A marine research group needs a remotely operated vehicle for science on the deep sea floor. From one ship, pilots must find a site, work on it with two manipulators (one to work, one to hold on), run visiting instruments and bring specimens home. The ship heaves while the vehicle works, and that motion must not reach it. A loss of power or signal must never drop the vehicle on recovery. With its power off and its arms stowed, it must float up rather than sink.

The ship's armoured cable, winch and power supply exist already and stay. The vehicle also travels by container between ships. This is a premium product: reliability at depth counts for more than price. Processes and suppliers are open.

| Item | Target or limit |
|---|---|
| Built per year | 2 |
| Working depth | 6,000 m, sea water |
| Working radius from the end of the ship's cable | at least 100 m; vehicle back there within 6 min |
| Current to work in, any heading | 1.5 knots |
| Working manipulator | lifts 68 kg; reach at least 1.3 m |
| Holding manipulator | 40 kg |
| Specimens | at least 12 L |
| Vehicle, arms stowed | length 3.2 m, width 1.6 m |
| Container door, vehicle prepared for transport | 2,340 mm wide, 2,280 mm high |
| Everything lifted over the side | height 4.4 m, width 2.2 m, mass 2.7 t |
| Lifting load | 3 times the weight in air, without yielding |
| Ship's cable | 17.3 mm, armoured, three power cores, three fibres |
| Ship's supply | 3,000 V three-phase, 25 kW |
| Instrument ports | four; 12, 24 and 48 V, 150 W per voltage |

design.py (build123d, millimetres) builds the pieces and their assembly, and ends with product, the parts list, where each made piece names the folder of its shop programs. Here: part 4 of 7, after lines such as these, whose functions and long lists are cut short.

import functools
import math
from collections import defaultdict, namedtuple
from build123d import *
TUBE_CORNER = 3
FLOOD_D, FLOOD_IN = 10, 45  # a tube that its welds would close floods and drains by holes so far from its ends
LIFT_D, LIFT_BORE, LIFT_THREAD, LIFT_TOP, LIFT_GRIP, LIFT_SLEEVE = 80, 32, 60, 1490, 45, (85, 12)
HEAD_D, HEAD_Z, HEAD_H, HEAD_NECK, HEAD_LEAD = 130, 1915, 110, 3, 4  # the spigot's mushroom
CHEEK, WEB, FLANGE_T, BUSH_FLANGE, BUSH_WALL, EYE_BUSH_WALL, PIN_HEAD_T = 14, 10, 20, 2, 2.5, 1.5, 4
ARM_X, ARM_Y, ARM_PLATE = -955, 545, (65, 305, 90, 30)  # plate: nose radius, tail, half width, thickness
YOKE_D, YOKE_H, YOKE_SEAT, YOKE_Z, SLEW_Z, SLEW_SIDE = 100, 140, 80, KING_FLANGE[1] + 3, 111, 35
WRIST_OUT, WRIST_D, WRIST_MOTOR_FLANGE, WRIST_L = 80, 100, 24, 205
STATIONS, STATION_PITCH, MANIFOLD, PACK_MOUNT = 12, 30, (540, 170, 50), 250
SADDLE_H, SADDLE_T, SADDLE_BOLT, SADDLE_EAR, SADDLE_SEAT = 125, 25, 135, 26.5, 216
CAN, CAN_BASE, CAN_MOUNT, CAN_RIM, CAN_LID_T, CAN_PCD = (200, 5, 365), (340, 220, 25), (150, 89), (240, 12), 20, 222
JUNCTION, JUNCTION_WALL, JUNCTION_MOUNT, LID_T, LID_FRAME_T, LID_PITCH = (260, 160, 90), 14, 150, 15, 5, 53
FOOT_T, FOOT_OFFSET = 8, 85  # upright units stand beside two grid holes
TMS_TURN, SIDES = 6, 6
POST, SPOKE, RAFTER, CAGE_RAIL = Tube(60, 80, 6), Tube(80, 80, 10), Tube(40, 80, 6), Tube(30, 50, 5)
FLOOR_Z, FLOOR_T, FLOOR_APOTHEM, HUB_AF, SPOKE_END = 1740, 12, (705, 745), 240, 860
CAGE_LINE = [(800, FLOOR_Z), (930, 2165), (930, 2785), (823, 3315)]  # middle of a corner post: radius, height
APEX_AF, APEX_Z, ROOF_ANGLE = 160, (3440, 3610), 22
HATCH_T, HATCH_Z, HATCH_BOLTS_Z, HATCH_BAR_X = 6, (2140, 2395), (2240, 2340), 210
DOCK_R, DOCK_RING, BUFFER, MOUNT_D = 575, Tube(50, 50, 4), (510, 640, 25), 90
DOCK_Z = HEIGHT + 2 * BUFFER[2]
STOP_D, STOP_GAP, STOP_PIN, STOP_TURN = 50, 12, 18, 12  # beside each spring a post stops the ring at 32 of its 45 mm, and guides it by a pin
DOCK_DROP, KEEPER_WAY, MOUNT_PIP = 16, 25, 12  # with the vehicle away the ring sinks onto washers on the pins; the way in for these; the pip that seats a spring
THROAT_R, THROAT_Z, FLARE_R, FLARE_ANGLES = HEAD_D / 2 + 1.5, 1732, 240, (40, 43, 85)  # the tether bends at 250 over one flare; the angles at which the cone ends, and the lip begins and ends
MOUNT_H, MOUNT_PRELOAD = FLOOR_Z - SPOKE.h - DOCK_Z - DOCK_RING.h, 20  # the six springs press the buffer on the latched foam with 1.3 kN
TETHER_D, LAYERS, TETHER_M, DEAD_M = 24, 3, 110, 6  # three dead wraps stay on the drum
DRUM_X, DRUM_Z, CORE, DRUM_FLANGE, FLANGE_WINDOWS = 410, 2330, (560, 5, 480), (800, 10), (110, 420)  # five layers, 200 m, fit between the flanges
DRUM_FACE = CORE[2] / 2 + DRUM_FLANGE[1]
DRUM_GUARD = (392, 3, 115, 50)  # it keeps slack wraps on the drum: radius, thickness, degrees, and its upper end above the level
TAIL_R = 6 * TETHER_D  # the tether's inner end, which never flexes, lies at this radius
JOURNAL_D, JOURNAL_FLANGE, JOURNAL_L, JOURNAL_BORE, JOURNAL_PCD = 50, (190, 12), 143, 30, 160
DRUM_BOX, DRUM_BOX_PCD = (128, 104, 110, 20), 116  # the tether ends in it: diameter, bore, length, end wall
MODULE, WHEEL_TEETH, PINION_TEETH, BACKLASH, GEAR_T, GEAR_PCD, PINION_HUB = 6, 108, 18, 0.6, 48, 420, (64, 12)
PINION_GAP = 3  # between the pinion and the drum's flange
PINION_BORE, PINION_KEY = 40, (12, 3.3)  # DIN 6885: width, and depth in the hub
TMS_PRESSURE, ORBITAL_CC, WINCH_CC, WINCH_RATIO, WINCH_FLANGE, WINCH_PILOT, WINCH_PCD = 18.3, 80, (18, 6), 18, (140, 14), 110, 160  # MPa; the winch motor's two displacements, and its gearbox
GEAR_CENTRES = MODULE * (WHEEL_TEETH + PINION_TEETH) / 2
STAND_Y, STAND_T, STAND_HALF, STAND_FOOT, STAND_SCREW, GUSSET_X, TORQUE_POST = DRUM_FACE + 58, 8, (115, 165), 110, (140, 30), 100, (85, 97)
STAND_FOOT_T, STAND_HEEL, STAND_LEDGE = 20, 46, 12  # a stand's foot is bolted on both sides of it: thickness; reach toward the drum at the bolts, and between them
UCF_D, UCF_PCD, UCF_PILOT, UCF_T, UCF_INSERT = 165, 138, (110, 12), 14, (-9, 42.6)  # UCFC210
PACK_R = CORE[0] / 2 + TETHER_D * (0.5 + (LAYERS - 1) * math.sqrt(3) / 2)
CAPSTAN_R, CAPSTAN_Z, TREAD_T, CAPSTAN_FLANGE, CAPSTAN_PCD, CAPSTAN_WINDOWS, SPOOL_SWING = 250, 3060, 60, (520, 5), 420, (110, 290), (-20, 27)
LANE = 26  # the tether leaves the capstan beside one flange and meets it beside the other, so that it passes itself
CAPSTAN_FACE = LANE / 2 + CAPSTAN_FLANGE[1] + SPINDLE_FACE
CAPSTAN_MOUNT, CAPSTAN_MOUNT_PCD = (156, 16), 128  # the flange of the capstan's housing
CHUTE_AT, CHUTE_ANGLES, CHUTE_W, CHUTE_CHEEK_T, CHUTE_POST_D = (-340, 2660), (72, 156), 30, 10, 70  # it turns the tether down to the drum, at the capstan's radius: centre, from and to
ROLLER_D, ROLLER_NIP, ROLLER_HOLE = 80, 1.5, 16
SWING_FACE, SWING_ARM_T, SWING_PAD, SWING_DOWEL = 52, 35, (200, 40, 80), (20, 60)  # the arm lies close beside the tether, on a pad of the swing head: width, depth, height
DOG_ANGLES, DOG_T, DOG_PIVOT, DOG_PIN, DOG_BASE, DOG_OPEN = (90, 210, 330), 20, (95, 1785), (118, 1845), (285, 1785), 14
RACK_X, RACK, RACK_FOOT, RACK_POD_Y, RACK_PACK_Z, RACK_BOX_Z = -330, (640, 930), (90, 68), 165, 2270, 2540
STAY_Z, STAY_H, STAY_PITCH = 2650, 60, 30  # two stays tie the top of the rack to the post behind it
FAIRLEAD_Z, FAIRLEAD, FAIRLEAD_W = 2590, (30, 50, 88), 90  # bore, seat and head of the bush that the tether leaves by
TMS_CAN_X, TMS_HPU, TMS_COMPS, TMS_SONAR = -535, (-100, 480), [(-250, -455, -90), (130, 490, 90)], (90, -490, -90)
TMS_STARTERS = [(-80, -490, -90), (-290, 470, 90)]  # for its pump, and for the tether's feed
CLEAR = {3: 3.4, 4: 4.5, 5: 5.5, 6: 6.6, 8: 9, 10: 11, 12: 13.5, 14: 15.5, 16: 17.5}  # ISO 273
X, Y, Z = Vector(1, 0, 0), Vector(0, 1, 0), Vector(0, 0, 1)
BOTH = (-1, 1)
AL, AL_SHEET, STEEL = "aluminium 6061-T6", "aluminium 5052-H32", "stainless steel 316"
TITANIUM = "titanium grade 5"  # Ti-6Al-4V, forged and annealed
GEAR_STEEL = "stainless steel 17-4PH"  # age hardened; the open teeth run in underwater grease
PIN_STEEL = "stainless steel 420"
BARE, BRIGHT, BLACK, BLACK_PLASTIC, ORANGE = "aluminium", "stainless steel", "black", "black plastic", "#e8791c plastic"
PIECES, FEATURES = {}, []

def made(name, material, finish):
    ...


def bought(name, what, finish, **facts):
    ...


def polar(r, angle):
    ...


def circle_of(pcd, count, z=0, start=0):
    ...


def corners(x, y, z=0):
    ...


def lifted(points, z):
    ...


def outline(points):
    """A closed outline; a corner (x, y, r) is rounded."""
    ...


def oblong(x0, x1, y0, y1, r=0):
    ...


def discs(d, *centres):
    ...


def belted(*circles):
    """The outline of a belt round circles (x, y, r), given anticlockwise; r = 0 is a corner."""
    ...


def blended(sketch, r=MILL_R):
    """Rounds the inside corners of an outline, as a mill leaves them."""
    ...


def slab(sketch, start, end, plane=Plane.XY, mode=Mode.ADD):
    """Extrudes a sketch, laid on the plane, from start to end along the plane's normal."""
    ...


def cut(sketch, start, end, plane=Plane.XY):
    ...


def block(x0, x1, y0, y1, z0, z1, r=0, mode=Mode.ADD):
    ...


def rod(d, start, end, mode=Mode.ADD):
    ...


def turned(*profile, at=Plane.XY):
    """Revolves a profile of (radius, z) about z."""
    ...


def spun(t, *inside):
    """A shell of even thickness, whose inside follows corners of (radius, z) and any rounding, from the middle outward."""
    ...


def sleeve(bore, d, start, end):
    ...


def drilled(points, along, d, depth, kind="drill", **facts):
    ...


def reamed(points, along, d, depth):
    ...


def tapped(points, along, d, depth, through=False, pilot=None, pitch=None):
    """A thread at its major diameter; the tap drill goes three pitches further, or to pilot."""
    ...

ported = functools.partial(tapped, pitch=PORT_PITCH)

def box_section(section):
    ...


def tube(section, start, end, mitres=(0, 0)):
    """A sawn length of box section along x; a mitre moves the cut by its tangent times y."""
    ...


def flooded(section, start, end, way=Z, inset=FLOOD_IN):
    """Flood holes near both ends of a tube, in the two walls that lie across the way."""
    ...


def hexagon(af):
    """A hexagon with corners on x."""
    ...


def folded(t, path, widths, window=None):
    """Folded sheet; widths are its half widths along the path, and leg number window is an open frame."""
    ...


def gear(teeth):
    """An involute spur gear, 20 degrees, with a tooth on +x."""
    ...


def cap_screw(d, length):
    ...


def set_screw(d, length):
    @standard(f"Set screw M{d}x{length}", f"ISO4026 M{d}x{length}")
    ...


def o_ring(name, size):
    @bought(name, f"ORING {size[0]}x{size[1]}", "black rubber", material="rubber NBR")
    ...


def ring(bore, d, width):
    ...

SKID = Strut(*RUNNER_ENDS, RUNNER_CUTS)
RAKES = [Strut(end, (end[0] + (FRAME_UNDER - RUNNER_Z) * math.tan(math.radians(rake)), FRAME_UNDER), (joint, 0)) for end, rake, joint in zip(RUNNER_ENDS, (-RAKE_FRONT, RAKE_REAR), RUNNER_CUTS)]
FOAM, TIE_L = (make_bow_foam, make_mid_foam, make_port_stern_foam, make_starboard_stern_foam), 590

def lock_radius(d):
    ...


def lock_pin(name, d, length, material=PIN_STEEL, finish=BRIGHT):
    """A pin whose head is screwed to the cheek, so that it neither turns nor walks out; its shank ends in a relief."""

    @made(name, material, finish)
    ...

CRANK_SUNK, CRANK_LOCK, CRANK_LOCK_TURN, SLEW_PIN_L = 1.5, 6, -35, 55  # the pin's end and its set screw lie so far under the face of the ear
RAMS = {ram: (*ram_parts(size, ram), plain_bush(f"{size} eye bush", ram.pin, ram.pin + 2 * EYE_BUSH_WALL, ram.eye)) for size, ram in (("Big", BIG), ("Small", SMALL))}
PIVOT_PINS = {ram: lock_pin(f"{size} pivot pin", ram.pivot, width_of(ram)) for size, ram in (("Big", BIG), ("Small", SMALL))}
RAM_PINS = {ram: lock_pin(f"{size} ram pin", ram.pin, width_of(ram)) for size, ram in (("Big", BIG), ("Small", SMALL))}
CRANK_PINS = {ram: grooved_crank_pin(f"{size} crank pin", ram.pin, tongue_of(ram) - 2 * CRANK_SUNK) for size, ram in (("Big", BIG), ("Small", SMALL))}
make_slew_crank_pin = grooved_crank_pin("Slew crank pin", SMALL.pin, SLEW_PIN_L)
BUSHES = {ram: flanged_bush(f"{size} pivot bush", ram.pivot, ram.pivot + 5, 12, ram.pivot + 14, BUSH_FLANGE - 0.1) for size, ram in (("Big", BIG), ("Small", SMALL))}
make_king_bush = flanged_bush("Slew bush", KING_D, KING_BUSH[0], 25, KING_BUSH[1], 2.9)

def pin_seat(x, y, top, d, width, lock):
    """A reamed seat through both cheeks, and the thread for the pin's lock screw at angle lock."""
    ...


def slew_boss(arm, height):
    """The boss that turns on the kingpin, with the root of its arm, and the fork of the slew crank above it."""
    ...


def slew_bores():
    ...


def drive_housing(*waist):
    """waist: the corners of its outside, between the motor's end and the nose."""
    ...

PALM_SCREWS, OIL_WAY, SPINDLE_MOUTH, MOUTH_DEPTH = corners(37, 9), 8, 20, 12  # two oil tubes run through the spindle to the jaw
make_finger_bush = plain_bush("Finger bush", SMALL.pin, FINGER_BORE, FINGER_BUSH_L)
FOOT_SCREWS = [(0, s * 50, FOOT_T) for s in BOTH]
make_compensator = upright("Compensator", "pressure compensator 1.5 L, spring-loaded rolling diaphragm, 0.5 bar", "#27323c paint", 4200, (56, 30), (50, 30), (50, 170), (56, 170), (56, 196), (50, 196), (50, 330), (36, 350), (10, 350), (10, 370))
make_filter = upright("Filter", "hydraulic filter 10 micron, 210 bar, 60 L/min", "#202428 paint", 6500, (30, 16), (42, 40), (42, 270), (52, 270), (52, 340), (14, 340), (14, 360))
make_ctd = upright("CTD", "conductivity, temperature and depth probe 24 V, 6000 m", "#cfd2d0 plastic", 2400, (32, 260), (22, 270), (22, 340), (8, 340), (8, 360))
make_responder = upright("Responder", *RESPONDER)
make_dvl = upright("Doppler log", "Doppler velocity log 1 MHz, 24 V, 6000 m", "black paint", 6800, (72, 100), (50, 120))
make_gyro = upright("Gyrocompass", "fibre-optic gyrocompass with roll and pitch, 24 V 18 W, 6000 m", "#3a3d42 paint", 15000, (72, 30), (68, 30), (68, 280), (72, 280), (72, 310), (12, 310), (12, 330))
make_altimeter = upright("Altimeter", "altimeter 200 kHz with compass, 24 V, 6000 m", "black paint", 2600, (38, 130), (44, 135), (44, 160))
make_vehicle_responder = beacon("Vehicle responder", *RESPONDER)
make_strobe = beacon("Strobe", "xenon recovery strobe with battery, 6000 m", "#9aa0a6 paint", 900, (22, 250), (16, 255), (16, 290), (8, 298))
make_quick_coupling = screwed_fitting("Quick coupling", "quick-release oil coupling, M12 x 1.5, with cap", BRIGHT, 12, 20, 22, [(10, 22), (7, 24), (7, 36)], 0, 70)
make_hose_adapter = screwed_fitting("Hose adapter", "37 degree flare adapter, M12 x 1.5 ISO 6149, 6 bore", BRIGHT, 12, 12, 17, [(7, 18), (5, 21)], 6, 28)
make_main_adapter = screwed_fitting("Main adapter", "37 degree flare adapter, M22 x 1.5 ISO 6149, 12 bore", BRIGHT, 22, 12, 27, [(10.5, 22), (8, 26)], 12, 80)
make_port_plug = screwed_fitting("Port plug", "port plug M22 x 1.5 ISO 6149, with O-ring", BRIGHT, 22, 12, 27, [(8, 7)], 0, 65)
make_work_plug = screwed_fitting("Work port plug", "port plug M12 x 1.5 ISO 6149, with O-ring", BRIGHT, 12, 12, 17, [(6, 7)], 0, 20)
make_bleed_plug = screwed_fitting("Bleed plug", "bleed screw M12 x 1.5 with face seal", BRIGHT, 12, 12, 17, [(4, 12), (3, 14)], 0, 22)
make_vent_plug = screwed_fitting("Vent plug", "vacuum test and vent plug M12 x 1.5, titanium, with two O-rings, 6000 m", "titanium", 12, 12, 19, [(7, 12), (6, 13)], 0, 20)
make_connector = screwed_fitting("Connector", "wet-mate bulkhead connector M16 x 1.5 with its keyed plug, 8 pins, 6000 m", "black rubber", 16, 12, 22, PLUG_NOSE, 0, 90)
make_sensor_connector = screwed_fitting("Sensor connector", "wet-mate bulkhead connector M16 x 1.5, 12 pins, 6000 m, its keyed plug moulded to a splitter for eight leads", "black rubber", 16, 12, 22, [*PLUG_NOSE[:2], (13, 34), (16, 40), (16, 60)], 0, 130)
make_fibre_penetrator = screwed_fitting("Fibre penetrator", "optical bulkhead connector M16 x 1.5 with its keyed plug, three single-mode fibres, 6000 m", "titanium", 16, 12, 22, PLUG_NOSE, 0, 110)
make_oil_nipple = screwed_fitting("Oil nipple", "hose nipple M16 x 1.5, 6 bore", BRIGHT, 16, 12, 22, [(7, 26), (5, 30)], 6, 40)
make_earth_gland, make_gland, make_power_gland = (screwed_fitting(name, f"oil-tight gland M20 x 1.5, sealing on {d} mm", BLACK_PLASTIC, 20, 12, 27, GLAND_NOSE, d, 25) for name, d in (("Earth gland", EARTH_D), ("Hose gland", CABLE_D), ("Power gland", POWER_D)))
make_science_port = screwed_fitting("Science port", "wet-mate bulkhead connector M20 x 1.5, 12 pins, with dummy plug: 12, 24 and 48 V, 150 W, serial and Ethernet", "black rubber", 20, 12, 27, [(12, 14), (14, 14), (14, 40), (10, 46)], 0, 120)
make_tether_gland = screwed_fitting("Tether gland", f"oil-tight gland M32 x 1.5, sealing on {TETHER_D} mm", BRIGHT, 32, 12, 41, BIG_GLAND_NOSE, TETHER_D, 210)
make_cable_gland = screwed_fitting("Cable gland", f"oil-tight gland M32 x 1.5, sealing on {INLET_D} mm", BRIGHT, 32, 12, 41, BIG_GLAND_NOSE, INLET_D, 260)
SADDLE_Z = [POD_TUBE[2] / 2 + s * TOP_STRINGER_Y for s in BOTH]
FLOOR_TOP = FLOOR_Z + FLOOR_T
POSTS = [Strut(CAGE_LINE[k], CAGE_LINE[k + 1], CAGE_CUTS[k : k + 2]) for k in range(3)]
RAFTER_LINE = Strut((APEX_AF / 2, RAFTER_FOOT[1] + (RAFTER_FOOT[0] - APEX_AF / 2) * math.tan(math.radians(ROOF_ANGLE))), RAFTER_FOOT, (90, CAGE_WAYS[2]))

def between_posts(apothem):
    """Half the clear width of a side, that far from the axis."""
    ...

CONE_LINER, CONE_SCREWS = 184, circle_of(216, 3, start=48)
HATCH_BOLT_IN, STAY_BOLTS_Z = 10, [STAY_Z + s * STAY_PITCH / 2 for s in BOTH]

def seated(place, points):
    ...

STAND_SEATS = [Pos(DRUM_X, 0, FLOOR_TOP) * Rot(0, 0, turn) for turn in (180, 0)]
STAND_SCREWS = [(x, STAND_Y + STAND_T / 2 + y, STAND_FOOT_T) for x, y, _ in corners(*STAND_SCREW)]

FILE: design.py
RACK_SCREWS = [(RACK_X - RACK_FOOT[1], y, FLOOR_TOP + STAND_T) for y in (-270, 0, 270)]
LATCH_SCREWS = [(190, s * 42, FLOOR_TOP + 10) for s in BOTH]
TMS_CAN_SEAT = Pos(TMS_CAN_X, 0, FLOOR_TOP) * Rot(0, 0, 90)
TMS_HPU_SCREWS = [(TMS_HPU[0] + x, TMS_HPU[1] + y, FLOOR_TOP + FOOT_T) for x, y, _ in corners(85, 85)]
TMS_UNIT_SEATS = [Pos(x, y, FLOOR_TOP) * Rot(0, 0, turn) for x, y, turn in [*TMS_COMPS, TMS_SONAR, *TMS_STARTERS]]
ALTIMETER_SEAT = Pos(*polar(440, 150), FLOOR_Z) * Rot(0, 0, 330) * Rot(180, 0, 0)
FLOOD_HOLES = {170: [polar(330, 30), polar(300, 270)], 130: [polar(400, 330), polar(250, 150), (-490, 310), (-490, -310)]}
TMS_ANODES = [Pos(0, s * 610, FLOOR_Z) * Rot(0, 0, 90) * Rot(180, 0, 0) for s in BOTH]
TMS_EYES = [Rot(0, 0, angle) * Pos(0, 480, FLOOR_Z) for angle in (240, 300)]  # a camera and a lamp look down at the mouth of the cone
EYE_TILT, EYE_FOOT, EYE_SCREWS = 45, 110, [(s * 18, 32, 0) for s in BOTH]
EYE_SEAT = Pos(0, 0, -STAND_T) * Rot(EYE_TILT, 0, 0) * Pos(0, -EYE_FOOT, 0) * Rot(0, 0, 90)


@made("Camera bracket", AL_SHEET, BLACK)
def make_camera_bracket():
    """Its y points away from the lift axis."""
    y, z = polar(-EYE_FOOT - 25, EYE_TILT)
    with BuildPart() as bracket:
        folded(STAND_T, [(y, z - STAND_T), (0, -STAND_T), (56, -STAND_T)], [34] * 3)
        tapped(EYE_SCREWS, -Z, 8, STAND_T, through=True)
        drilled([EYE_SEAT.position], Vector(0, *polar(1, 90 + EYE_TILT)), CLEAR[8], STAND_T)
    return bracket.part


@made("Cage floor", AL, BARE)
def make_cage_floor():
    with BuildPart() as floor:
        slab((hexagon(2 * FLOOR_APOTHEM[0]) & Rot(0, 0, 30) * hexagon(2 * FLOOR_APOTHEM[1])) - discs(2 * (THROAT_R + HEAD_LEAD)) - discs(36, *circle_of(2 * DOCK_R, SIDES)) - discs(CLEAR[8], *CONE_SCREWS), FLOOR_Z, FLOOR_TOP)
        cut(discs(CLEAR[8], *[p for seat in TMS_EYES for p in seated(seat, EYE_SCREWS)]), FLOOR_Z, FLOOR_TOP)
        for d, centres in FLOOD_HOLES.items():
            cut(discs(d, *centres), FLOOR_Z, FLOOR_TOP)
        tapped(lifted([p for seat in STAND_SEATS for p in seated(seat, STAND_SCREWS)], FLOOR_TOP), -Z, 12, FLOOR_T, through=True)
        heavy = [p for angle in DOG_ANGLES for p in seated(Rot(0, 0, angle), LATCH_SCREWS)]
        tapped(lifted(heavy + RACK_SCREWS + TMS_HPU_SCREWS, FLOOR_TOP), -Z, 10, FLOOR_T, through=True)
        tapped([(*polar(r, angle), FLOOR_TOP) for angle in GUIDE_ANGLES for r in GUIDE_SCREWS_R], -Z, 8, FLOOR_T, through=True)
        tapped(lifted(seated(TMS_CAN_SEAT, corners(*CAN_MOUNT)) + [p for seat in [*TMS_UNIT_SEATS, *TMS_ANODES, ALTIMETER_SEAT] for p in seated(seat, FOOT_SCREWS)], FLOOR_TOP), -Z, 8, FLOOR_T, through=True)
    return floor.part


WINCH_BOLTS = seated(Rot(0, 0, 360 / SIDES) * STAND_SEATS[1], STAND_SCREWS[2:])  # a stand's outer bolts, seen from the side of the cage that they lie at
WINCH_BEARER_Y = round((WINCH_BOLTS[0][1] + WINCH_BOLTS[1][1]) / 2)  # a bearer lies under them


@made("Winch bearer", AL, BARE)
def make_winch_bearer():
    """It spans two spokes under the floor, where the tether's pull lifts a drum stand."""
    half = between_posts(WINCH_BEARER_Y)
    with BuildPart() as bearer:
        tube(POST, -half, half, (-30, 30))
        flooded(POST, -half, half, Y)
        for s in BOTH:
            drilled([(x, y - WINCH_BEARER_Y, s * POST.h / 2) for x, y, _ in WINCH_BOLTS], Z * -s, CLEAR[12], POST.wall)  # the upper pair clears the bolts' tips, the lower drains
    return bearer.part


# ================================================================ docking ring and latch

DOCK_TOP = DOCK_Z + DOCK_RING.h
DOCK_SEATS, DOCK_STOPS, STOP_TIP = circle_of(2 * DOCK_R, SIDES, DOCK_TOP), circle_of(2 * DOCK_R, SIDES, start=STOP_TURN), DOCK_TOP - DOCK_RING.wall - DOCK_DROP


@made("Docking ring", "aluminium 6061-T4", BARE)
def make_docking_ring():
    z = DOCK_Z + DOCK_RING.h / 2
    with BuildPart() as hoop:
        FEATURES.append(dict(kind="bend", section=dict(type="box", **DOCK_RING._asdict(), r=TUBE_CORNER), start=(*polar(DOCK_R, 30), z), heading=(*polar(1, 120), 0), toward=(*polar(1, 210), 0), lines=[f"BEND 360 R {DOCK_R}"]))
        revolve(Plane.XZ * Pos(DOCK_R, z) * box_section(DOCK_RING), Axis.Z)
        drilled(DOCK_SEATS, -Z, MOUNT_PIP + 1, DOCK_RING.wall)
        drilled(circle_of(2 * DOCK_R, 3, DOCK_TOP, 90), -Z, FLOOD_D, DOCK_RING.wall)
        drilled(lifted(DOCK_STOPS, DOCK_TOP), -Z, STOP_PIN + 2, DOCK_RING.wall)
        drilled(lifted(DOCK_STOPS, DOCK_Z), Z, KEEPER_WAY, DOCK_RING.wall)
    return hoop.part


@made("Dock stop", AL, BARE)
def make_dock_stop():
    """It is welded under the floor. On deck the TMS stands on the shoulders of the six, and its cone stays 8 mm above the foam."""
    r, pin, shoulder = STOP_D / 2, STOP_PIN / 2, DOCK_TOP + STOP_GAP
    with BuildPart() as stop:
        turned((0, STOP_TIP), (pin - 0.5, STOP_TIP), (pin, STOP_TIP + 1), (pin, shoulder), (r, shoulder), (r, FLOOR_Z), (0, FLOOR_Z))
        tapped([(0, 0, STOP_TIP)], Z, 12, 22)
    return stop.part


@made("Buffer ring", "rubber EPDM", "black rubber")
def make_buffer_ring():
    with BuildPart() as buffer:
        slab(discs(2 * BUFFER[1]) - discs(2 * BUFFER[0]) - discs(32, *DOCK_STOPS), 0, BUFFER[2])
    return buffer.part


@bought("Docking spring", f"hollow rubber spring {MOUNT_D} x {MOUNT_H + MOUNT_PRELOAD} free, 11 N/mm, 45 stroke, vented, M12 insert in its head", "black rubber", grams=650)
def make_docking_spring():
    r, pip = MOUNT_D / 2, MOUNT_PIP / 2
    with BuildPart() as mount:
        turned((0, -pip), (pip - 1, -pip), (pip, 1 - pip), (pip, 0), (r, 0), (r, 6), (r - 7, MOUNT_H / 2, 100), (r, MOUNT_H - 6), (r, MOUNT_H), (0, MOUNT_H))
        tapped([(0, 0, MOUNT_H)], -Z, 12, 24)
    return mount.part


def on_flare(angle, ahead=0):
    """Radius and height of the flare where it has that angle from the axis, or of a point so far ahead on its tangent."""
    return tuple(Vector(THROAT_R + FLARE_R, THROAT_Z) - polar(FLARE_R, angle) + polar(ahead, angle - 90))[:2]


def flare_knee(first, last):
    """The rounded corner that makes the flare between two angles."""
    return (*on_flare(first, FLARE_R * math.tan(math.radians(last - first) / 2)), FLARE_R)


LIP_T, LIP_BORE, LIP_BEND = 4, 254, 8
CONE_SHOULDER = FLOOR_Z - SPOKE.h - LIP_T


@made("Guide cone", "acetal (POM)", BLACK_PLASTIC)
def make_guide_cone():
    """It lines the hub up to the floor, where a chamfer leads the spigot's head down into it."""
    liner, rim, end = CONE_LINER / 2, LIP_BORE / 2 - 0.5, on_flare(FLARE_ANGLES[0], 1)
    with BuildPart() as cone:
        turned((THROAT_R, FLOOR_Z - HEAD_LEAD), (THROAT_R + HEAD_LEAD, FLOOR_Z), (liner - 1, FLOOR_Z), (liner, FLOOR_Z - 1), (liner, CONE_SHOULDER), (rim - 6, CONE_SHOULDER), (rim, CONE_SHOULDER - 6), (rim, end[1]), end, flare_knee(0, FLARE_ANGLES[0]))
        tapped(lifted(CONE_SCREWS, CONE_SHOULDER), -Z, 8, 28)
    return cone.part


@made("Cone lip", AL_SHEET, BLACK)
def make_cone_lip():
    """A spun bell, clamped between hub and cone, takes the flare on until the tether clears the buffer; z runs down from the cone's shoulder."""
    (_, first, last), r = FLARE_ANGLES, LIP_BORE / 2
    corner = on_flare(first, (r - on_flare(first)[0]) / math.sin(math.radians(first)))
    inside = [(CONE_LINER / 2 + 0.5, 0), (r, 0, LIP_BEND), *[(x, CONE_SHOULDER - z, *bend) for x, z, *bend in ((*corner, LIP_BEND + LIP_T), flare_knee(first, last), on_flare(last, 1))]]
    with BuildPart() as lip:
        spun(LIP_T, *inside)
        drilled([(x, -y, 0) for x, y, _ in CONE_SCREWS], -Z, CLEAR[8], LIP_T)
    return lip.part


GUIDE_ANGLES, GUIDE_T, GUIDE_FOOT, GUIDE_SCREWS_R = [angle - 60 for angle in DOG_ANGLES], 20, (140, FLOOR_TOP + 57), (102, 128)


@made("Spigot guide", AL, BLACK)
def make_spigot_guide():
    """Three stand between the dogs, and keep the head over the throat from the latch down; x is the radius, y the height."""
    (toe, step), top = GUIDE_FOOT, HEAD_Z + 35
    with BuildPart() as guide:
        slab(outline([(THROAT_R, FLOOR_TOP + HEAD_LEAD), (THROAT_R + HEAD_LEAD, FLOOR_TOP), (toe, FLOOR_TOP), (toe, step), (90, step, 3), (80, top), (THROAT_R + 2, top), (THROAT_R, top - 4)]), -GUIDE_T / 2, GUIDE_T / 2)
        drilled([(r, step, 0) for r in GUIDE_SCREWS_R], -Y, CLEAR[8], step - FLOOR_TOP)
    return guide.part


LATCH_GAP, LATCH_CHEEK, DOG_PIN_D = DOG_T + 14, 14, 12
LATCH_W = LATCH_GAP + 2 * LATCH_CHEEK
make_latch_pin = lock_pin("Latch pin", 16, LATCH_W, TITANIUM, "titanium")


@made("Latch bracket", AL, BLACK)
def make_latch_bracket():
    """x is the radius, y the height."""
    (r0, z), (r1, _), top = DOG_PIVOT, DOG_BASE, LATCH_W / 2
    with BuildPart() as bracket:
        block(r0 - 24, r1 + 26, FLOOR_TOP, z + 26, -top, top)
        block(r0 - 24, r1 + 26, FLOOR_TOP + 10, z + 26, -LATCH_GAP / 2, LATCH_GAP / 2, mode=Mode.SUBTRACT)
        slab(blended(oblong(160, 220, -54, 54, 10) + oblong(r0 - 24, r1 + 26, -top, top)), -FLOOR_TOP - 10, -FLOOR_TOP, Plane.XZ)
        drilled([(r, h, z) for r, z, h in LATCH_SCREWS], -Y, CLEAR[10], 10)
        pin_seat(r0, z, top, 16, LATCH_W, 0)
        pin_seat(r1, z, top, 16, LATCH_W, 180)
    return bracket.part


@made("Latch dog", STEEL, BRIGHT)
def make_latch_dog():
    """Its pivot lies outside the head of the spigot, so that the load draws it in."""
    tip, (r, z) = LIFT_D / 2 + HEAD_NECK + 1, DOG_PIVOT
    with BuildPart() as dog:
        slab(belted((r, z, 20), (*DOG_PIN, 14), (HEAD_D / 2 + 1, HEAD_Z, 0), (tip, HEAD_Z, 0), (tip, HEAD_Z - 14, 0)), -DOG_T / 2, DOG_T / 2)
        drilled([(r, z, DOG_T / 2)], -Z, 16.05, DOG_T, "ream")
        drilled([(*DOG_PIN, DOG_T / 2)], -Z, DOG_PIN_D, DOG_T, "ream")
    return dog.part


@made("Dog spacer", "acetal (POM)", "white plastic")
def make_dog_spacer():
    return ring(16.2, 36, (LATCH_GAP - DOG_T) / 2 - 0.1)


LATCH_BORE, LATCH_BARREL, LATCH_SPAN, LATCH_STROKE = 16, 26, math.dist(DOG_BASE, DOG_PIN), 24
LATCH_RAM = f"hydraulic cylinder {LATCH_BORE}/12 x {LATCH_STROKE}, spring extended, with position switch"


@bought("Latch ram barrel", LATCH_RAM, "black paint", grams=400)
def make_latch_ram_barrel():
    with BuildPart() as barrel:
        turned((0, 12), (LATCH_BARREL / 2, 12), (LATCH_BARREL / 2, 112), (6.05, 112), (6.05, 100), (LATCH_BORE / 2, 100), (LATCH_BORE / 2, 87.5 - LATCH_STROKE), (0, 87.5 - LATCH_STROKE), at=Plane((0, 0, 0), x_dir=Y, z_dir=X))
        sleeve(16.1, 30, 0.2 - LATCH_GAP / 2, LATCH_GAP / 2 - 0.2)
    return barrel.part

@bought("Latch ram rod", LATCH_RAM, "chrome", grams=240)
def make_latch_ram_rod():
    back = 88 - LATCH_SPAN
    with BuildPart() as part:
        turned((0, back), (LATCH_BORE / 2 - 0.05, back), (LATCH_BORE / 2 - 0.05, back + 12), (6, back + 12), (6, -30), (0, -30), at=Plane((0, 0, 0), x_dir=Y, z_dir=X))
        slab(belted((-34, -9, 0), (0, 0, 12), (-34, 9, 0)), -17.5, 17.5)
        block(-26, 14, -14, 14, -DOG_T / 2 - 0.3, DOG_T / 2 + 0.3, mode=Mode.SUBTRACT)
        cut(discs(DOG_PIN_D + 0.1), -18, 18)
    return part.part


# ================================================================ drum: z runs along its axle

JOURNAL_SCREWS, GEAR_SCREWS = circle_of(JOURNAL_PCD, 4, start=45), circle_of(GEAR_PCD, 6)
JOURNAL_HOLE, JOURNAL_SEAT = 28, 35  # the hole of the hollow bar; the depth that is bored for the slip ring or the encoder
JOURNAL_LOCK, JOURNAL_PILOT, JOURNAL_SPIGOT, JOURNAL_BLEED = JOURNAL_L - 11, (130, 8), 14, (41, 0, JOURNAL_FLANGE[1])
CORE_SLOT, SHOE_R, SHOE_ANGLE = (CORE[2] / 2 - 25, TETHER_D + 6, 42), TAIL_R - TETHER_D / 2, 60  # the tether enters the core by a slot (place, width, degrees), over a shoe
SHOE_X = CORE[0] / 2 - SHOE_R
DRUM_BOX_SCREWS, SPLICE_SCREWS, SPLICE, TAIL_EYE, TAIL_GRIP = circle_of(DRUM_BOX_PCD, 4, start=45), circle_of(52, 2), (70, 26, 20), (0, 38, 0), (60, 160)
DRUM_BOX_FLOOR = DRUM_BOX[2] - DRUM_BOX[3]
DRUM_BOX_RING, STUB_RING, DRUM_BOX_RING_Z, STUB_RING_Z = (99, 3), (25, 3), -JOURNAL_PILOT[1] - JOURNAL_SPIGOT / 2, -23
make_drum_box_seal, make_stub_seal = o_ring("Drum box seal", DRUM_BOX_RING), o_ring("Stub seal", STUB_RING)


def seal_groove(r, size, z):
    """The corners of an O-ring's groove in a spigot of radius r, from below."""
    return [(radius, z + s * 2) for radius, s in ((r, -1), (size[0] / 2 + 0.15, -1), (size[0] / 2 + 0.15, 1), (r, 1))]


@made("Drum core", AL_SHEET, BLACK)
def make_drum_core():
    (d, t, length), (z, width, angle) = CORE, CORE_SLOT
    with BuildPart() as core:
        sleeve(d - 2 * t, d, -length / 2, length / 2)
        revolve(Plane.XZ * oblong(d / 2 - 2 * t, d / 2 + t, z - width / 2, z + width / 2), Axis.Z, angle, mode=Mode.SUBTRACT)
    return core.part


@made("Entry shoe", AL_SHEET, BLACK)
def make_entry_shoe():
    """It is welded to the end of the core's slot, and curves in from the core's face without a step."""
    half = CORE_SLOT[1] / 2 - 0.2
    with BuildPart() as shoe:
        revolve(Plane.XZ * oblong(SHOE_R - CORE[1], SHOE_R, -half, half), Axis.Z, SHOE_ANGLE)
    return shoe.part


@made("Drum flange", AL, BLACK)
def make_drum_flange():
    d, t = DRUM_FLANGE
    with BuildPart() as flange:
        slab(discs(d) - discs(JOURNAL_PILOT[0] + 0.2) - discs(FLANGE_WINDOWS[0], *circle_of(FLANGE_WINDOWS[1], 6, start=30)), 0, t)
        tapped(lifted(JOURNAL_SCREWS + GEAR_SCREWS, t), -Z, 10, t, through=True)
    return flange.part


@made("Drum journal", STEEL, BRIGHT)
def make_drum_journal():
    r, (flange, t), bore = JOURNAL_D / 2 - 0.02, JOURNAL_FLANGE, JOURNAL_BORE / 2
    shoulder, pilot, back = STAND_Y + STAND_T + UCF_INSERT[0] - DRUM_FACE, JOURNAL_PILOT[0] / 2, -JOURNAL_PILOT[1]
    spigot, end = DRUM_BOX[1] / 2 - 0.04, back - JOURNAL_SPIGOT
    inner = [(JOURNAL_HOLE / 2, end), (spigot - 1, end), (spigot, end + 1), *seal_groove(spigot, DRUM_BOX_RING, DRUM_BOX_RING_Z), (spigot, back), (pilot - 0.5, back), (pilot, back + 0.5), (pilot, 0)]
    with BuildPart() as journal:
        turned(*inner, (flange / 2 - 0.03, 0), (flange / 2 - 0.03, t - 1), (flange / 2 - 1, t), (r + 5, t), (r + 5, shoulder), (r, shoulder), (r, JOURNAL_L - 2), (r - 1, JOURNAL_L), (bore + 0.8, JOURNAL_L), (bore, JOURNAL_L - 2), (bore, JOURNAL_L - JOURNAL_SEAT), (JOURNAL_HOLE / 2, JOURNAL_L - JOURNAL_SEAT - 1))
        drilled(lifted(JOURNAL_SCREWS, t), -Z, CLEAR[10], t)
        drilled(lifted(DRUM_BOX_SCREWS, t), -Z, CLEAR[5], t - back)
        ported([JOURNAL_BLEED], -Z, 12, 14, pilot=t - end)  # the drum is turned to bring it to the top
        tapped([(r, 0, JOURNAL_LOCK)], -X, 8, r - bore + 0.6, through=True)  # its set screw drives the slip ring or the encoder
    return journal.part


@made("Drum box", AL, BLACK)
def make_drum_box():
    """The turning junction box, inside the core; z runs from the journal inward. It shares the slip ring's compensated oil through the journal."""
    r, bore, length = DRUM_BOX[0] / 2, DRUM_BOX[1] / 2, DRUM_BOX[2]
    with BuildPart() as box:
        turned((bore + 0.7, 0), (r, 0), (r, length - 1), (r - 1, length), (0, length), (0, DRUM_BOX_FLOOR), (bore, DRUM_BOX_FLOOR), (bore, 2))
        tapped(DRUM_BOX_SCREWS, Z, 5, 18)
        tapped(lifted(SPLICE_SCREWS, DRUM_BOX_FLOOR), Z, 5, 12)
        ported([(0, 0, length)], -Z, 32, DRUM_BOX[3], through=True)
        tapped(lifted([TAIL_EYE], length), -Z, 6, 12)  # for the grip on the tether's inner end
    return box.part


@bought("Splice block", f"cable-end terminal block for {TETHER_D} mm cable, 3 ways and earth, 3.6 kV 20 A, with fibre splice tray, for oil", "#d9d2bd plastic", grams=160)
def make_splice_block():
    d, h, socket = SPLICE
    with BuildPart() as splice:
        turned((TETHER_D / 2 + 0.5, 0), (d / 2, 0), (d / 2, -h), (0, -h), (0, -socket), (TETHER_D / 2 + 0.5, -socket))
        cut(discs(CLEAR[5], *SPLICE_SCREWS), -h, 0)
    return splice.part


@bought("Drum grip", "woven stainless cable grip for 24 mm cable, offset eye, 5 kN", BRIGHT, material=STEEL, grams=150)
def make_drum_grip():
    r, eye = TETHER_D / 2 + 0.5, TAIL_EYE[1]
    with BuildPart() as grip:
        sleeve(2 * r, 2 * r + 5, *TAIL_GRIP)
        rod(2.5, (0, eye - 6.5, 1.5), (0, r + 1.5, TAIL_GRIP[0] + 2))
        slab(belted((0, eye, 6), (0, eye - 7, 2)) - discs(CLEAR[6], TAIL_EYE), 0, 3)
    return grip.part


GEAR_RIM, GEAR_BORE, GEAR_HOLE_D, GEAR_HOLES = 590, JOURNAL_FLANGE[0] + 0.04, 150, circle_of(400, 6, start=30)


@made("Drum gear", GEAR_STEEL, BRIGHT)
def make_drum_gear():
    """Its web is centred on the flange of the journal."""
    web = JOURNAL_FLANGE[1]
    with BuildPart() as wheel:
        slab(gear(WHEEL_TEETH) - discs(GEAR_BORE) - discs(GEAR_HOLE_D, *GEAR_HOLES), 0, GEAR_T)
        cut(discs(GEAR_RIM), web, GEAR_T)
        drilled(lifted(GEAR_SCREWS, web), -Z, CLEAR[10], web)
    return wheel.part


PINION_T = GEAR_T - PINION_GAP
PINION_L, PINION_LOCK = PINION_T + PINION_HUB[1], PINION_T + PINION_HUB[1] / 2


@made("Drum pinion", GEAR_STEEL, BRIGHT)
def make_drum_pinion():
    """It is harder than the wheel, and nickel plated, so that their flanks don't gall."""
    with BuildPart() as pinion:
        slab(gear(PINION_TEETH), 0, PINION_T)
        slab(discs(PINION_HUB[0]), PINION_T, PINION_L)
        cut(discs(PINION_BORE) + oblong(0, PINION_BORE / 2 + PINION_KEY[1], -PINION_KEY[0] / 2, PINION_KEY[0] / 2), 0, PINION_L)
        tapped([(0, PINION_HUB[0] / 2, PINION_LOCK)], -Y, 6, (PINION_HUB[0] - PINION_BORE + 1) / 2, through=True)
    return pinion.part


@bought("Tether", f"neutrally buoyant tether {TETHER_D} mm, three cores in an earthed screen and three fibres, aramid braid for 20 kN, {TETHER_M + DEAD_M} m wound on the drum", "#c8bd2a plastic", material="rubber", grams=(TETHER_M + DEAD_M) * 460)
def make_tether():
    half, wraps = CORE[2] / 2, round(CORE[2] / TETHER_D)
    with BuildPart() as pack:
        with BuildSketch(Plane.XZ):
            add(oblong(CORE[0] / 2, PACK_R, -half, half))
            with Locations(*[(PACK_R, TETHER_D * (k + 0.5) - half) for k in range(wraps)]):
                RegularPolygon(TETHER_D / 2 - 0.2, 8)  # the outer wraps are rings
        revolve(axis=Axis.Z)
    return pack.part


@made("Drum guard", AL_SHEET, BLACK)
def make_drum_guard():
    r, t, angle, _ = DRUM_GUARD
    half = CORE[2] / 2 - 6
    with BuildPart() as shell:
        revolve(Plane.XZ * oblong(r, r + t, -half, half), Axis.Z, angle)
    return shell.part


WEB_X = CAGE_LINE[1][0] - HATCH_BOLT_IN - DRUM_X
WEB_BOLTS = {d: [(WEB_X, z - DRUM_Z, STAND_T) for z in levels] for d, levels in ((6, HATCH_BOLTS_Z[:1]), (8, STAY_BOLTS_Z))}


@made("Guard web", AL_SHEET, BLACK)
def make_guard_web():
    """It is welded to the back of the drum's guard, and bolted to the corner post; the origin is the drum's axis."""
    low, high, r = HATCH_BOLTS_Z[0] - DRUM_Z - 20, STAY_BOLTS_Z[1] - DRUM_Z + 20, sum(DRUM_GUARD[:2]) + 0.1
    with BuildPart() as web:
        slab(outline([polar(r, -30), (WEB_X + 18, low, 10), (WEB_X + 18, high, 10), polar(r, 40)]) - discs(2 * r), 0, STAND_T)
        for d, points in WEB_BOLTS.items():
            drilled(points, -Z, CLEAR[d], STAND_T)
    return web.part


AXLE_H = DRUM_Z - FLOOR_TOP
DRUM_MOTOR_SCREWS, UCF_BOLTS = circle_of(WINCH_PCD, 4, start=45), circle_of(UCF_PCD, 4, start=45)


@made("Drum stand", AL, BLACK)
def make_drum_stand():
    """y is the height above the floor."""
    (narrow, wide), top, t = STAND_HALF, AXLE_H + 90, STAND_T
    with BuildPart() as stand:
        slab(outline([(-wide, STAND_FOOT_T), (wide, STAND_FOOT_T), (narrow, top), (-narrow, top)]), 0, t)
        drilled([(0, AXLE_H, t)], -Z, UCF_PILOT[0] + 0.2, t, "pocket")
        drilled([(0, AXLE_H - GEAR_CENTRES, t)], -Z, WINCH_PILOT + 0.2, t, "pocket")
        drilled([(0, AXLE_H - TORQUE_POST[1], t)], -Z, CLEAR[8], t)
        drilled([(x, AXLE_H + y, t) for x, y, _ in UCF_BOLTS], -Z, CLEAR[14], t)
        drilled([(x, AXLE_H - GEAR_CENTRES + y, t) for x, y, _ in DRUM_MOTOR_SCREWS], -Z, CLEAR[12], t)
    return stand.part


@made("Stand foot", AL, BLACK)
def make_stand_foot():
    """Its notch leaves the screws of a camera bracket free."""
    half = STAND_HALF[1]
    with BuildPart() as foot:
        slab(oblong(-half, half, STAND_Y - STAND_HEEL, STAND_Y + STAND_FOOT, 10) - oblong(-GUSSET_X, GUSSET_X, 0, STAND_Y - STAND_LEDGE, 10), 0, STAND_FOOT_T)
        drilled(STAND_SCREWS, -Z, CLEAR[12], STAND_FOOT_T)
    return foot.part


@made("Stand gusset", AL_SHEET, BLACK)
def make_stand_gusset():
    """It is welded between a stand and its foot, and stiffens the stand along the axle."""
    reach, high, corner = STAND_FOOT - STAND_T - 2, AXLE_H + 40, 20
    with BuildPart() as gusset:
        slab(outline([(corner, 0), (reach, 0), (reach, 60), (corner, high), (0, high), (0, corner)]), -STAND_T / 2, STAND_T / 2)
    return gusset.part


UCF, UCF_GRUB = "stainless piloted flange bearing unit UCFC210, 50 bore", 35


@bought("Drum bearing", UCF, BRIGHT, grams=2200)
def make_drum_bearing():
    pilot, deep = UCF_PILOT[0] / 2, UCF_PILOT[1]
    with BuildPart() as housing:
        turned((35.1, -deep), (pilot - 1, -deep), (pilot, 1 - deep), (pilot, 0), (UCF_D / 2, 0), (UCF_D / 2, UCF_T), (53, UCF_T), (50, 28), (35.1, 28))
        cut(discs(16, *UCF_BOLTS), 0, UCF_T)
    return housing.part


@bought("Drum bearing insert", UCF, BRIGHT, grams=650)
def make_drum_bearing_insert():
    start, end = UCF_INSERT
    with BuildPart() as insert:
        turned((JOURNAL_D / 2, start), (32, start), (32, start + 4), (35, start + 4), (35, 26), (32, 26), (32, end), (JOURNAL_D / 2, end))
        tapped([(32, 0, UCF_GRUB)], -X, 8, 7.5, through=True)
    return insert.part


DRUM_MOTOR = f"hydraulic winch drive: two-speed piston motor {WINCH_CC[0]} and {WINCH_CC[1]} cc, shifted by its load, with planetary gearbox {WINCH_RATIO}:1, 820 N m at 183 bar, spring-applied brake 1200 N m, counterbalance valve and case drain port"
WINCH_PORTS, WINCH_DRAIN = (15, 62, 215), (48, 0, 235)
PINION_Z = DRUM_FACE + PINION_GAP - STAND_Y - STAND_T


@bought("Drum motor", DRUM_MOTOR, "black paint", grams=17500)
def make_drum_motor():
    half, t, pilot, bore = WINCH_FLANGE[0] / 2, WINCH_FLANGE[1], WINCH_PILOT / 2, PINION_BORE / 2 + 2.55
    with BuildPart() as motor:
        turned((bore, 0), (pilot - 15, 0), (pilot - 15, -6), (pilot, -6), (pilot, t), (62, t), (62, 105), (55, 112), (55, 165), (WINCH_DRAIN[0], 170), (WINCH_DRAIN[0], 250), (42, 256), (0, 256), (0, 90), (bore, 90))
        slab(oblong(-half, half, -half, half, 12) - discs(2 * bore) - discs(CLEAR[12], *DRUM_MOTOR_SCREWS), 0, t)
        block(-28, 28, 36, WINCH_PORTS[1], WINCH_PORTS[2] - 30, WINCH_PORTS[2] + 30, 4)
    return motor.part


@bought("Drum motor shaft", DRUM_MOTOR, BRIGHT, grams=1700)
def make_drum_motor_shaft():
    key = PINION_KEY[0] / 2 - 0.01
    with BuildPart() as shaft:
        rod(PINION_BORE + 5, (0, 0, PINION_Z + PINION_L), (0, 0, 89.9))
        slab(discs(PINION_BORE - 0.02) + oblong(0, PINION_BORE / 2 + PINION_KEY[1] - 0.3, -key, key), PINION_Z, PINION_Z + PINION_L)
    return shaft.part


SLIP_RING = "oil-filled slip ring, 3 x 3.6 kV 20 A and earth, with single-mode fibre rotary joint, compensator port, and a hollow stub that passes its oil"
SLIP_Z, STUB_L = STAND_Y + STAND_T + TORQUE_POST[0] - DRUM_FACE - JOURNAL_L, 30


@bought("Slip ring stator", SLIP_RING, "dark grey paint", grams=5200)
def make_slip_ring_stator():
    with BuildPart() as stator:
        turned((25.05, SLIP_Z), (55, SLIP_Z), (55, 170), (50, 176), (14, 176), (14, 196), (0, 196), (0, 150), (25.05, 150))
        slab(belted((0, 0, 55), (0, -TORQUE_POST[1], 14)) - discs(50.1) - discs(CLEAR[8], (0, -TORQUE_POST[1])), SLIP_Z, SLIP_Z + 6)
    return stator.part


@bought("Slip ring rotor", SLIP_RING, BRIGHT, grams=1800)
def make_slip_ring_rotor():
    r = JOURNAL_BORE / 2 - 0.02
    with BuildPart() as rotor:
        turned((0, 0), (4, 0), (4, -STUB_L), (r, -STUB_L), *seal_groove(r, STUB_RING, STUB_RING_Z), (r, 0), (25, 0), (25, 149.9), (0, 149.9))
    return rotor.part


ENCODER, ENCODER_L = "oil-filled absolute multi-turn encoder, 5 V supply, output 0.5 to 4.5 V over 128 turns, 6000 m, with torque arm", 70


@bought("Drum encoder", ENCODER, BRIGHT, grams=900)
def make_drum_encoder():
    with BuildPart() as case:
        turned((10.05, SLIP_Z), (32, SLIP_Z), (32, ENCODER_L - 20), (8, ENCODER_L - 16), (8, ENCODER_L), (0, ENCODER_L), (0, 40), (10.05, 40))
        slab(belted((0, 0, 32), (0, -TORQUE_POST[1], 14)) - discs(20.1) - discs(CLEAR[8], (0, -TORQUE_POST[1])), SLIP_Z, SLIP_Z + 6)
    return case.part


@bought("Drum encoder shaft", ENCODER, BRIGHT, grams=260)
def make_drum_encoder_shaft():
    with BuildPart() as shaft:
        turned((0, -STUB_L), (JOURNAL_BORE / 2 - 0.02, -STUB_L), (JOURNAL_BORE / 2 - 0.02, 0), (10, 0), (10, 39.9), (0, 39.9))
    return shaft.part


@made("Torque post", AL, BARE)
def make_torque_post():
    with BuildPart() as post:
        turned((0, 0), (10, 0), (10, TORQUE_POST[0]), (0, TORQUE_POST[0]))
        tapped([(0, 0, 0)], Z, 8, 16)
        tapped([(0, 0, TORQUE_POST[0])], -Z, 8, 16)
    return post.part


# ================================================================ capstan and chute: their arm hangs under the apex, and swings about the lift axis to lay the tether across the drum

SWING_Z = APEX_Z[0] - ARM_PLATE[3]
SWING_BACK = SWING_FACE + SWING_ARM_T
SWING_DOWELS = [(s * 62, SWING_FACE, SWING_PAD[2] / 2) for s in BOTH]
SWING_SCREWS = [(x + u, y, z + v) for x, y, z in SWING_DOWELS for u, v, _ in corners(20, 22)]
CAPSTAN_SEAT, CAPSTAN_SCREWS = CAPSTAN_FACE - SWING_BACK, circle_of(CAPSTAN_MOUNT_PCD, 6)
ROLLER_X = ROLLER_NIP - (ROLLER_D + TETHER_D) / 2  # it is set in a wide hole, so far into the jacket of the tether
TREAD_SCREWS = circle_of(CAPSTAN_PCD, 6)
CHUTE_Y, CHUTE_SCREWS = LANE - TREAD_T, [(*polar(CAPSTAN_R - 45, angle), 0) for angle in (92, 116, 140)]


@made("Swing head", AL, BLACK)
def make_swing_head():
    width, depth, height = SWING_PAD
    with BuildPart() as head:
        slew_boss(oblong(-width / 2, width / 2, SWING_FACE - depth, SWING_FACE), height)
        tapped(SWING_SCREWS, -Y, 12, 24)
        reamed(SWING_DOWELS, -Y, SWING_DOWEL[0], SWING_DOWEL[1] - SWING_ARM_T + 2)
        slew_bores()
    return head.part


@made("Capstan arm", AL, BLACK)
def make_capstan_arm():
    """x points from the lift axis to the capstan, y is the height. Its neck passes the anchor of the ram."""
    top, posts = SWING_Z - YOKE_Z, [(CHUTE_AT[0] + x, CHUTE_AT[1] + y) for x, y, _ in CHUTE_SCREWS]
    half, neck, t = SWING_PAD[0] / 2, top - SWING_PAD[2], SWING_ARM_T
    with BuildPart() as arm:
        web = belted((-half, neck, 0), (*posts[-1], CHUTE_POST_D / 2 + 2), (CAPSTAN_R, CAPSTAN_Z, CAPSTAN_MOUNT[0] / 2 + 2), (half, top, 0))
        slab(blended(web + oblong(-half, half, neck, top), 80), 0, t)
        cut(belted((-110, 3150, 20), (-300, 2940, 20), (-110, 2990, 20)) + belted((20, 3190, 20), (20, 3030, 20), (100, 3070, 20)), 0, t)
        drilled([(CAPSTAN_R, CAPSTAN_Z, t)], -Z, WRIST_D + 0.2, t, "pocket")
        drilled(lifted(posts, t) + [(x, top - z, t) for x, _, z in SWING_SCREWS], -Z, CLEAR[12], t)
        drilled([(ROLLER_X, CAPSTAN_Z, t)], -Z, ROLLER_HOLE, t)
        reamed([(x, top - z, t) for x, _, z in SWING_DOWELS], -Z, SWING_DOWEL[0], t)
        drilled([(CAPSTAN_R + x, CAPSTAN_Z + y, t) for x, y, _ in CAPSTAN_SCREWS], -Z, CLEAR[10], t)
    return arm.part


@made("Capstan housing", AL, BLACK)
def make_capstan_housing():
    """Its nose passes through the arm, which so holds it at the bearings."""
    r, (flange, t), seat, end = WRIST_D / 2, CAPSTAN_MOUNT, CAPSTAN_SEAT, CAPSTAN_SEAT + SWING_ARM_T
    body = drive_housing((r, seat - t), (flange / 2 - 1, seat - t), (flange / 2, seat - t + 1), (flange / 2, seat - 1), (flange / 2 - 1, seat), (r, seat), (r, end), (r - 4, end + 8))
    with BuildPart() as housing:
        add(body)
        tapped(lifted(CAPSTAN_SCREWS, seat), -Z, 10, t, through=True)
    return housing.part


def capstan_disc(d, t):
    slab(discs(d) - discs(CAPSTAN_WINDOWS[0], *circle_of(CAPSTAN_WINDOWS[1], 6, start=30)), 0, t)


@made("Capstan flange", AL_SHEET, BLACK)
def make_capstan_flange():
    d, t = CAPSTAN_FLANGE
    with BuildPart() as flange:
        capstan_disc(d, t)
        cut(discs(CLEAR[8], *PALM_SCREWS) + discs(CLEAR[6], *TREAD_SCREWS[::2]), 0, t)
        tapped(lifted(TREAD_SCREWS[1::2], t), -Z, 6, t, through=True)
    return flange.part


@made("Capstan tread", "acetal (POM)", "#b98a3c plastic")
def make_capstan_tread():
    with BuildPart() as tread:
        capstan_disc(2 * CAPSTAN_R - TETHER_D, TREAD_T)
        drilled(lifted(PALM_SCREWS, TREAD_T), -Z, CLEAR[8], TREAD_T)
        drilled(lifted(TREAD_SCREWS, TREAD_T), -Z, CLEAR[6], TREAD_T)
    return tread.part


def chute_plate(r, t):
    """A segment of a disc about the chute's centre."""
    first, last = CHUTE_ANGLES
    heel = polar(CAPSTAN_R - 90, first)
    with BuildPart() as plate:
        with BuildSketch():
            with BuildLine():
                arc = CenterArc((0, 0), r, first, last - first)
                Polyline(arc @ 1, polar(CAPSTAN_R - 22, last), heel, arc @ 0)
            make_face()
        extrude(amount=t)
        drilled(lifted(CHUTE_SCREWS, t), -Z, CLEAR[12], t)
    return plate.part


@made("Chute", "acetal (POM)", BLACK_PLASTIC)
def make_chute():
    return chute_plate(CAPSTAN_R - TETHER_D / 2, CHUTE_W)


@made("Chute cheek", AL_SHEET, BLACK)
def make_chute_cheek():
    return chute_plate(CAPSTAN_FLANGE[0] / 2, CHUTE_CHEEK_T)


CHUTE_POST_L = SWING_FACE - CHUTE_Y - CHUTE_W / 2 - CHUTE_CHEEK_T


@made("Chute post", AL, BLACK)
def make_chute_post():
    r = CHUTE_POST_D / 2
    with BuildPart() as post:
        turned((0, 0), (r, 0), (r, CHUTE_POST_L), (0, CHUTE_POST_L))
        tapped([(0, 0, 0)], Z, 12, 26)
        tapped([(0, 0, CHUTE_POST_L)], -Z, 12, 26)
    return post.part


ROLLER_W = LANE - 2


@made("Roller stud", PIN_STEEL, BRIGHT)
def make_roller_stud():
    end = SWING_FACE + ROLLER_W / 2 + 0.1
    with BuildPart() as stud:
        turned((0, 0), (15, 0), (15, end - ROLLER_W - 0.2), (9.98, end - ROLLER_W - 0.2), (9.98, end - 0.7), (9.3, end), (0, end))
        tapped([(0, 0, 0)], Z, 10, 20)
        tapped([(0, 0, end)], -Z, 10, 20)
    return stud.part


@made("Pinch roller", "acetal (POM)", "#b98a3c plastic")
def make_pinch_roller():
    return ring(20.1, ROLLER_D, ROLLER_W)


@made("Roller washer", STEEL, BRIGHT)
def make_roller_washer():
    return ring(CLEAR[10], 32, 3)


@made("Equipment rack", AL_SHEET, BLACK)
def make_equipment_rack():
    """Its x runs across the cage; it stands on its foot, which points to +y."""
    back = [(s * PACK_MOUNT, STAND_T, RACK_PACK_Z - FLOOR_TOP) for s in BOTH] + [(s * JUNCTION_MOUNT, STAND_T, RACK_BOX_Z - FLOOR_TOP) for s in BOTH]
    front = [(RACK_POD_Y + s * SADDLE_BOLT, STAND_T, RACK_POD_TOP - z - FLOOR_TOP) for s in BOTH for z in SADDLE_Z]
    stays = [(s * STAY_Y, STAND_T, z - FLOOR_TOP) for s in BOTH for z in STAY_BOLTS_Z]
    with BuildPart() as rack:
        folded(STAND_T, [(0, RACK[1]), (0, 0), (RACK_FOOT[0], 0)], [RACK[0] / 2] * 3)
        drilled([(y, RACK_FOOT[1], STAND_T) for _, y, _ in RACK_SCREWS], -Z, CLEAR[10], STAND_T)
        tapped(back + front + stays + [(y, STAND_T, z - FLOOR_TOP) for _, y, z in FAIRLEAD_SCREWS], -Y, 8, STAND_T, through=True)
        drilled([(x, STAND_T, z) for x, z in ((-200, 180), (-40, 180), (-200, 370))], -Y, 130, STAND_T, "pocket")
    return rack.part


STAY_Y, STAY_POST = RACK[0] / 2 - 22, HATCH_BOLT_IN - CAGE_LINE[1][0]
STAY_BOLTS = [([(z - STAY_Z, *at) for z in STAY_BOLTS_Z], along) for at, along in (((RACK_X - 2 * STAND_T, STAY_Y), Y), ((STAY_POST, POST.h / 2 + STAND_T), -Z))]


@made("Rack stay", AL_SHEET, BLACK)
def make_rack_stay():
    """x is the height, y points from the post to the rack, and z across the cage."""
    back, side = RACK_X - STAND_T, POST.h / 2
    with BuildPart() as stay:
        folded(STAND_T, [(STAY_POST - 25, side), (STAY_POST + 40, side), (back, STAY_Y - 45), (back, RACK[0] / 2)], [STAY_H / 2] * 4)
        for points, along in STAY_BOLTS:
            drilled(points, along, CLEAR[8], STAND_T)
    return stay.part


RACK_POD_TOP = FLOOR_TOP + 850
FAIRLEAD_SCREWS = [(RACK_X + STAND_T, s * 22, FAIRLEAD_Z + 55) for s in BOTH]
BUSH_SCREWS = [(0, s * 36, 24) for s in BOTH]


@made("Fairlead arm", AL_SHEET, BLACK)
def make_fairlead_arm():
    """Its y runs from the lift axis to the rack."""
    with BuildPart() as arm:
        folded(STAND_T, [(-FAIRLEAD_W / 2, 0), (-RACK_X, 0), (-RACK_X, 80)], [FAIRLEAD_W / 2] * 3)
        drilled([(0, 0, STAND_T)], -Z, FAIRLEAD[1], STAND_T, "pocket")
        tapped(lifted(BUSH_SCREWS, STAND_T), -Z, 6, STAND_T, through=True)
        drilled([(y, -RACK_X, z - FAIRLEAD_Z) for _, y, z in FAIRLEAD_SCREWS], -Y, CLEAR[8], STAND_T)
    return arm.part


@made("Fairlead", "acetal (POM)", "white plastic")
def make_fairlead():
    bore, seat, head = (d / 2 for d in FAIRLEAD)
    with BuildPart() as bush:
        turned((bore + 6, -8), (seat - 1, -8), (seat - 0.2, -6), (seat - 0.2, STAND_T), (head, STAND_T), (head, 24), (bore + 6, 24), (bore, 12), (bore, 4))
        drilled(BUSH_SCREWS, -Z, CLEAR[6], 24 - STAND_T)
    return bush.part


@bought("TMS power unit", "oil-filled power unit 3.7 kW, 3000 V: motor, pump 9 L/min at 183 bar, relief valve, compensated reservoir with drain ports, and filter", "#5f8fae paint", grams=62000)
def make_tms_power_unit():
    with BuildPart() as unit:
        block(-100, 100, -100, 100, 0, FOOT_T, 14)
        turned((0, FOOT_T), (100, FOOT_T), (100, 250), (106, 250), (106, 280), (88, 280), (88, 640), (96, 640), (96, 664), (60, 690), (0, 690))
        cut(discs(CLEAR[10], *corners(85, 85)), 0, FOOT_T)
    return unit.part


# ================================================================ assembly: each call places copies, gives them to a body and adds their step to the order

PLACES, BODIES, SEATS = defaultdict(list), defaultdict(list), {}  # SEATS: the frames that hoses and cables end on
GROUPS, JOINS, JOINTS, LOOPS, COUPLES, DRIVES, STOPS, SPRINGS, TOOLS, CABLES = [], [], [], [], [], [], [], [], [], []
HERE = Location()


def plain(vector):
    return [round(v, 4) + 0 for v in vector]


class Build:
    """A frame of reference on one body, and the run of steps that it adds to."""

    def __init__(self, place, body, steps, way_out=()):
        self.place, self.body, self.steps, self.way_out = place, body, steps, way_out

    def at(self, place=HERE, body=None):
        return Build(self.place * place, body or self.body, self.steps, self.way_out)

    def via(self, *moves):
        """What is put here has these further moves between it and the open air."""
        return Build(self.place, self.body, self.steps, [self.way(move) for move in moves])

    def aside(self, place=HERE, body=None):
        """A sub-assembly that is built on the bench."""
        return Build(self.place * place, body or self.body, [])

    def point(self, p=(0, 0, 0)):
        return plain((self.place * Pos(*p)).position)

    def way(self, v):
        return plain((self.place * Pos(*v)).position - self.place.position)

    def on(self, *points):
        """Corners for a cable."""
        return [(self.body, Vector(self.point(p))) for p in points]

    def add(self, make, place=HERE, body=None):
        PLACES[make].append(self.place * place)
        copy = f"{make.name}-{len(PLACES[make])}"
        BODIES[body or self.body].append(copy)
        return copy

    def step(self, copies, *moves, **words):
        """Moves lead from the place outward."""
        path = [*map(self.way, moves), *self.way_out]
        if len(path) == 1:
            words.update({"from": plain(Vector(path[0]).normalized()), "travel": round(Vector(path[0]).length)})
        elif path:
            words["path"] = path
        self.steps.append({"put": list(copies), **words})

    def put(self, make, place=HERE, *moves, **joins):
        """One copy, or a list of them; weld=[copies] and so on join it to what is there."""
        copies = [self.add(make, p) for p in (place if isinstance(place, list) else [place])]
        self.step(copies, *moves)
        JOINS.extend([copy, other, how] for copy in copies for how, others in joins.items() for other in others)
        return copies if isinstance(place, list) else copies[0]

    def unit(self, fixed, moving, body, *moves):
        """The two parts of a bought unit."""
        pair = [self.add(fixed), self.add(moving, body=body)]
        self.step(pair, *moves)
        return pair

    def fit(self, group, name, *moves, **words):
        GROUPS.append({"group": name, "steps": group.steps})
        self.step(["@" + name], *moves, **words)

    def screws(self, make, points, along, under=None):
        """under: a washer for each."""
        length = int(make.name.rpartition("x")[2]) if make.name[-1].isdigit() else 20
        if under:
            self.put(under, [Location(Plane(p, z_dir=-along)) for p in points], along * -(length + 2 + under.t))
            points = shifted(points, along * -under.t)
        return self.put(make, [Location(Plane(p, z_dir=-along)) for p in points], along * -(length + 2))

    def joint(self, name, moves, at=(0, 0, 0), axis=Z, span=None, kind="hinge", **words):
        JOINTS.append({"name": name, "type": kind, "on": self.body, "moves": moves, "at": self.point(at), "axis": self.way(axis), **({"range": span} if span else {}), **words})

    def loop(self, first, second, at, **words):
        LOOPS.append({"between": [first, second], "at": self.point(at), "axis": self.way(Z), **words})


def drive(joint, by, rated, peak, speed, brake=False):
    DRIVES.append({"joint": joint, "by": by, "rated": rated, "peak": peak, "speed": speed, "brake": brake})


def oil_torque(cc, pressure):
    """N m from a hydraulic motor, which loses a tenth."""
    return 0.9 * cc * pressure / (2 * math.pi)


def shifted(points, by):
    return [Vector(p) + by for p in points]


def locked_pin(b, make, x, y, top, d, lock):
    b.put(make, Pos(x, y, top) * Rot(0, 0, lock), Z * (2 * top + 25))
    b.screws(cap_screw(5, 12), [Vector(x, y, top + PIN_HEAD_T) + polar(lock_radius(d), lock)], -Z)


def lock_on(b, size, point, way, radius, travel):
    """A set screw whose tip bears on a shaft, so far from a point of its axis."""
    b.put(set_screw(*size), Location(Plane(Vector(point) + way * (radius + size[1]), z_dir=way)), way * travel)


def put_crank_pin(b, make, d, crank, top):
    b.put(make, Pos(*crank, top), Z * 62)
    lock_on(b, (5, 10), (*crank, top - CRANK_LOCK), Vector(crank).normalized().rotate(Axis.Z, CRANK_LOCK_TURN), d / 2 - 1, 16)
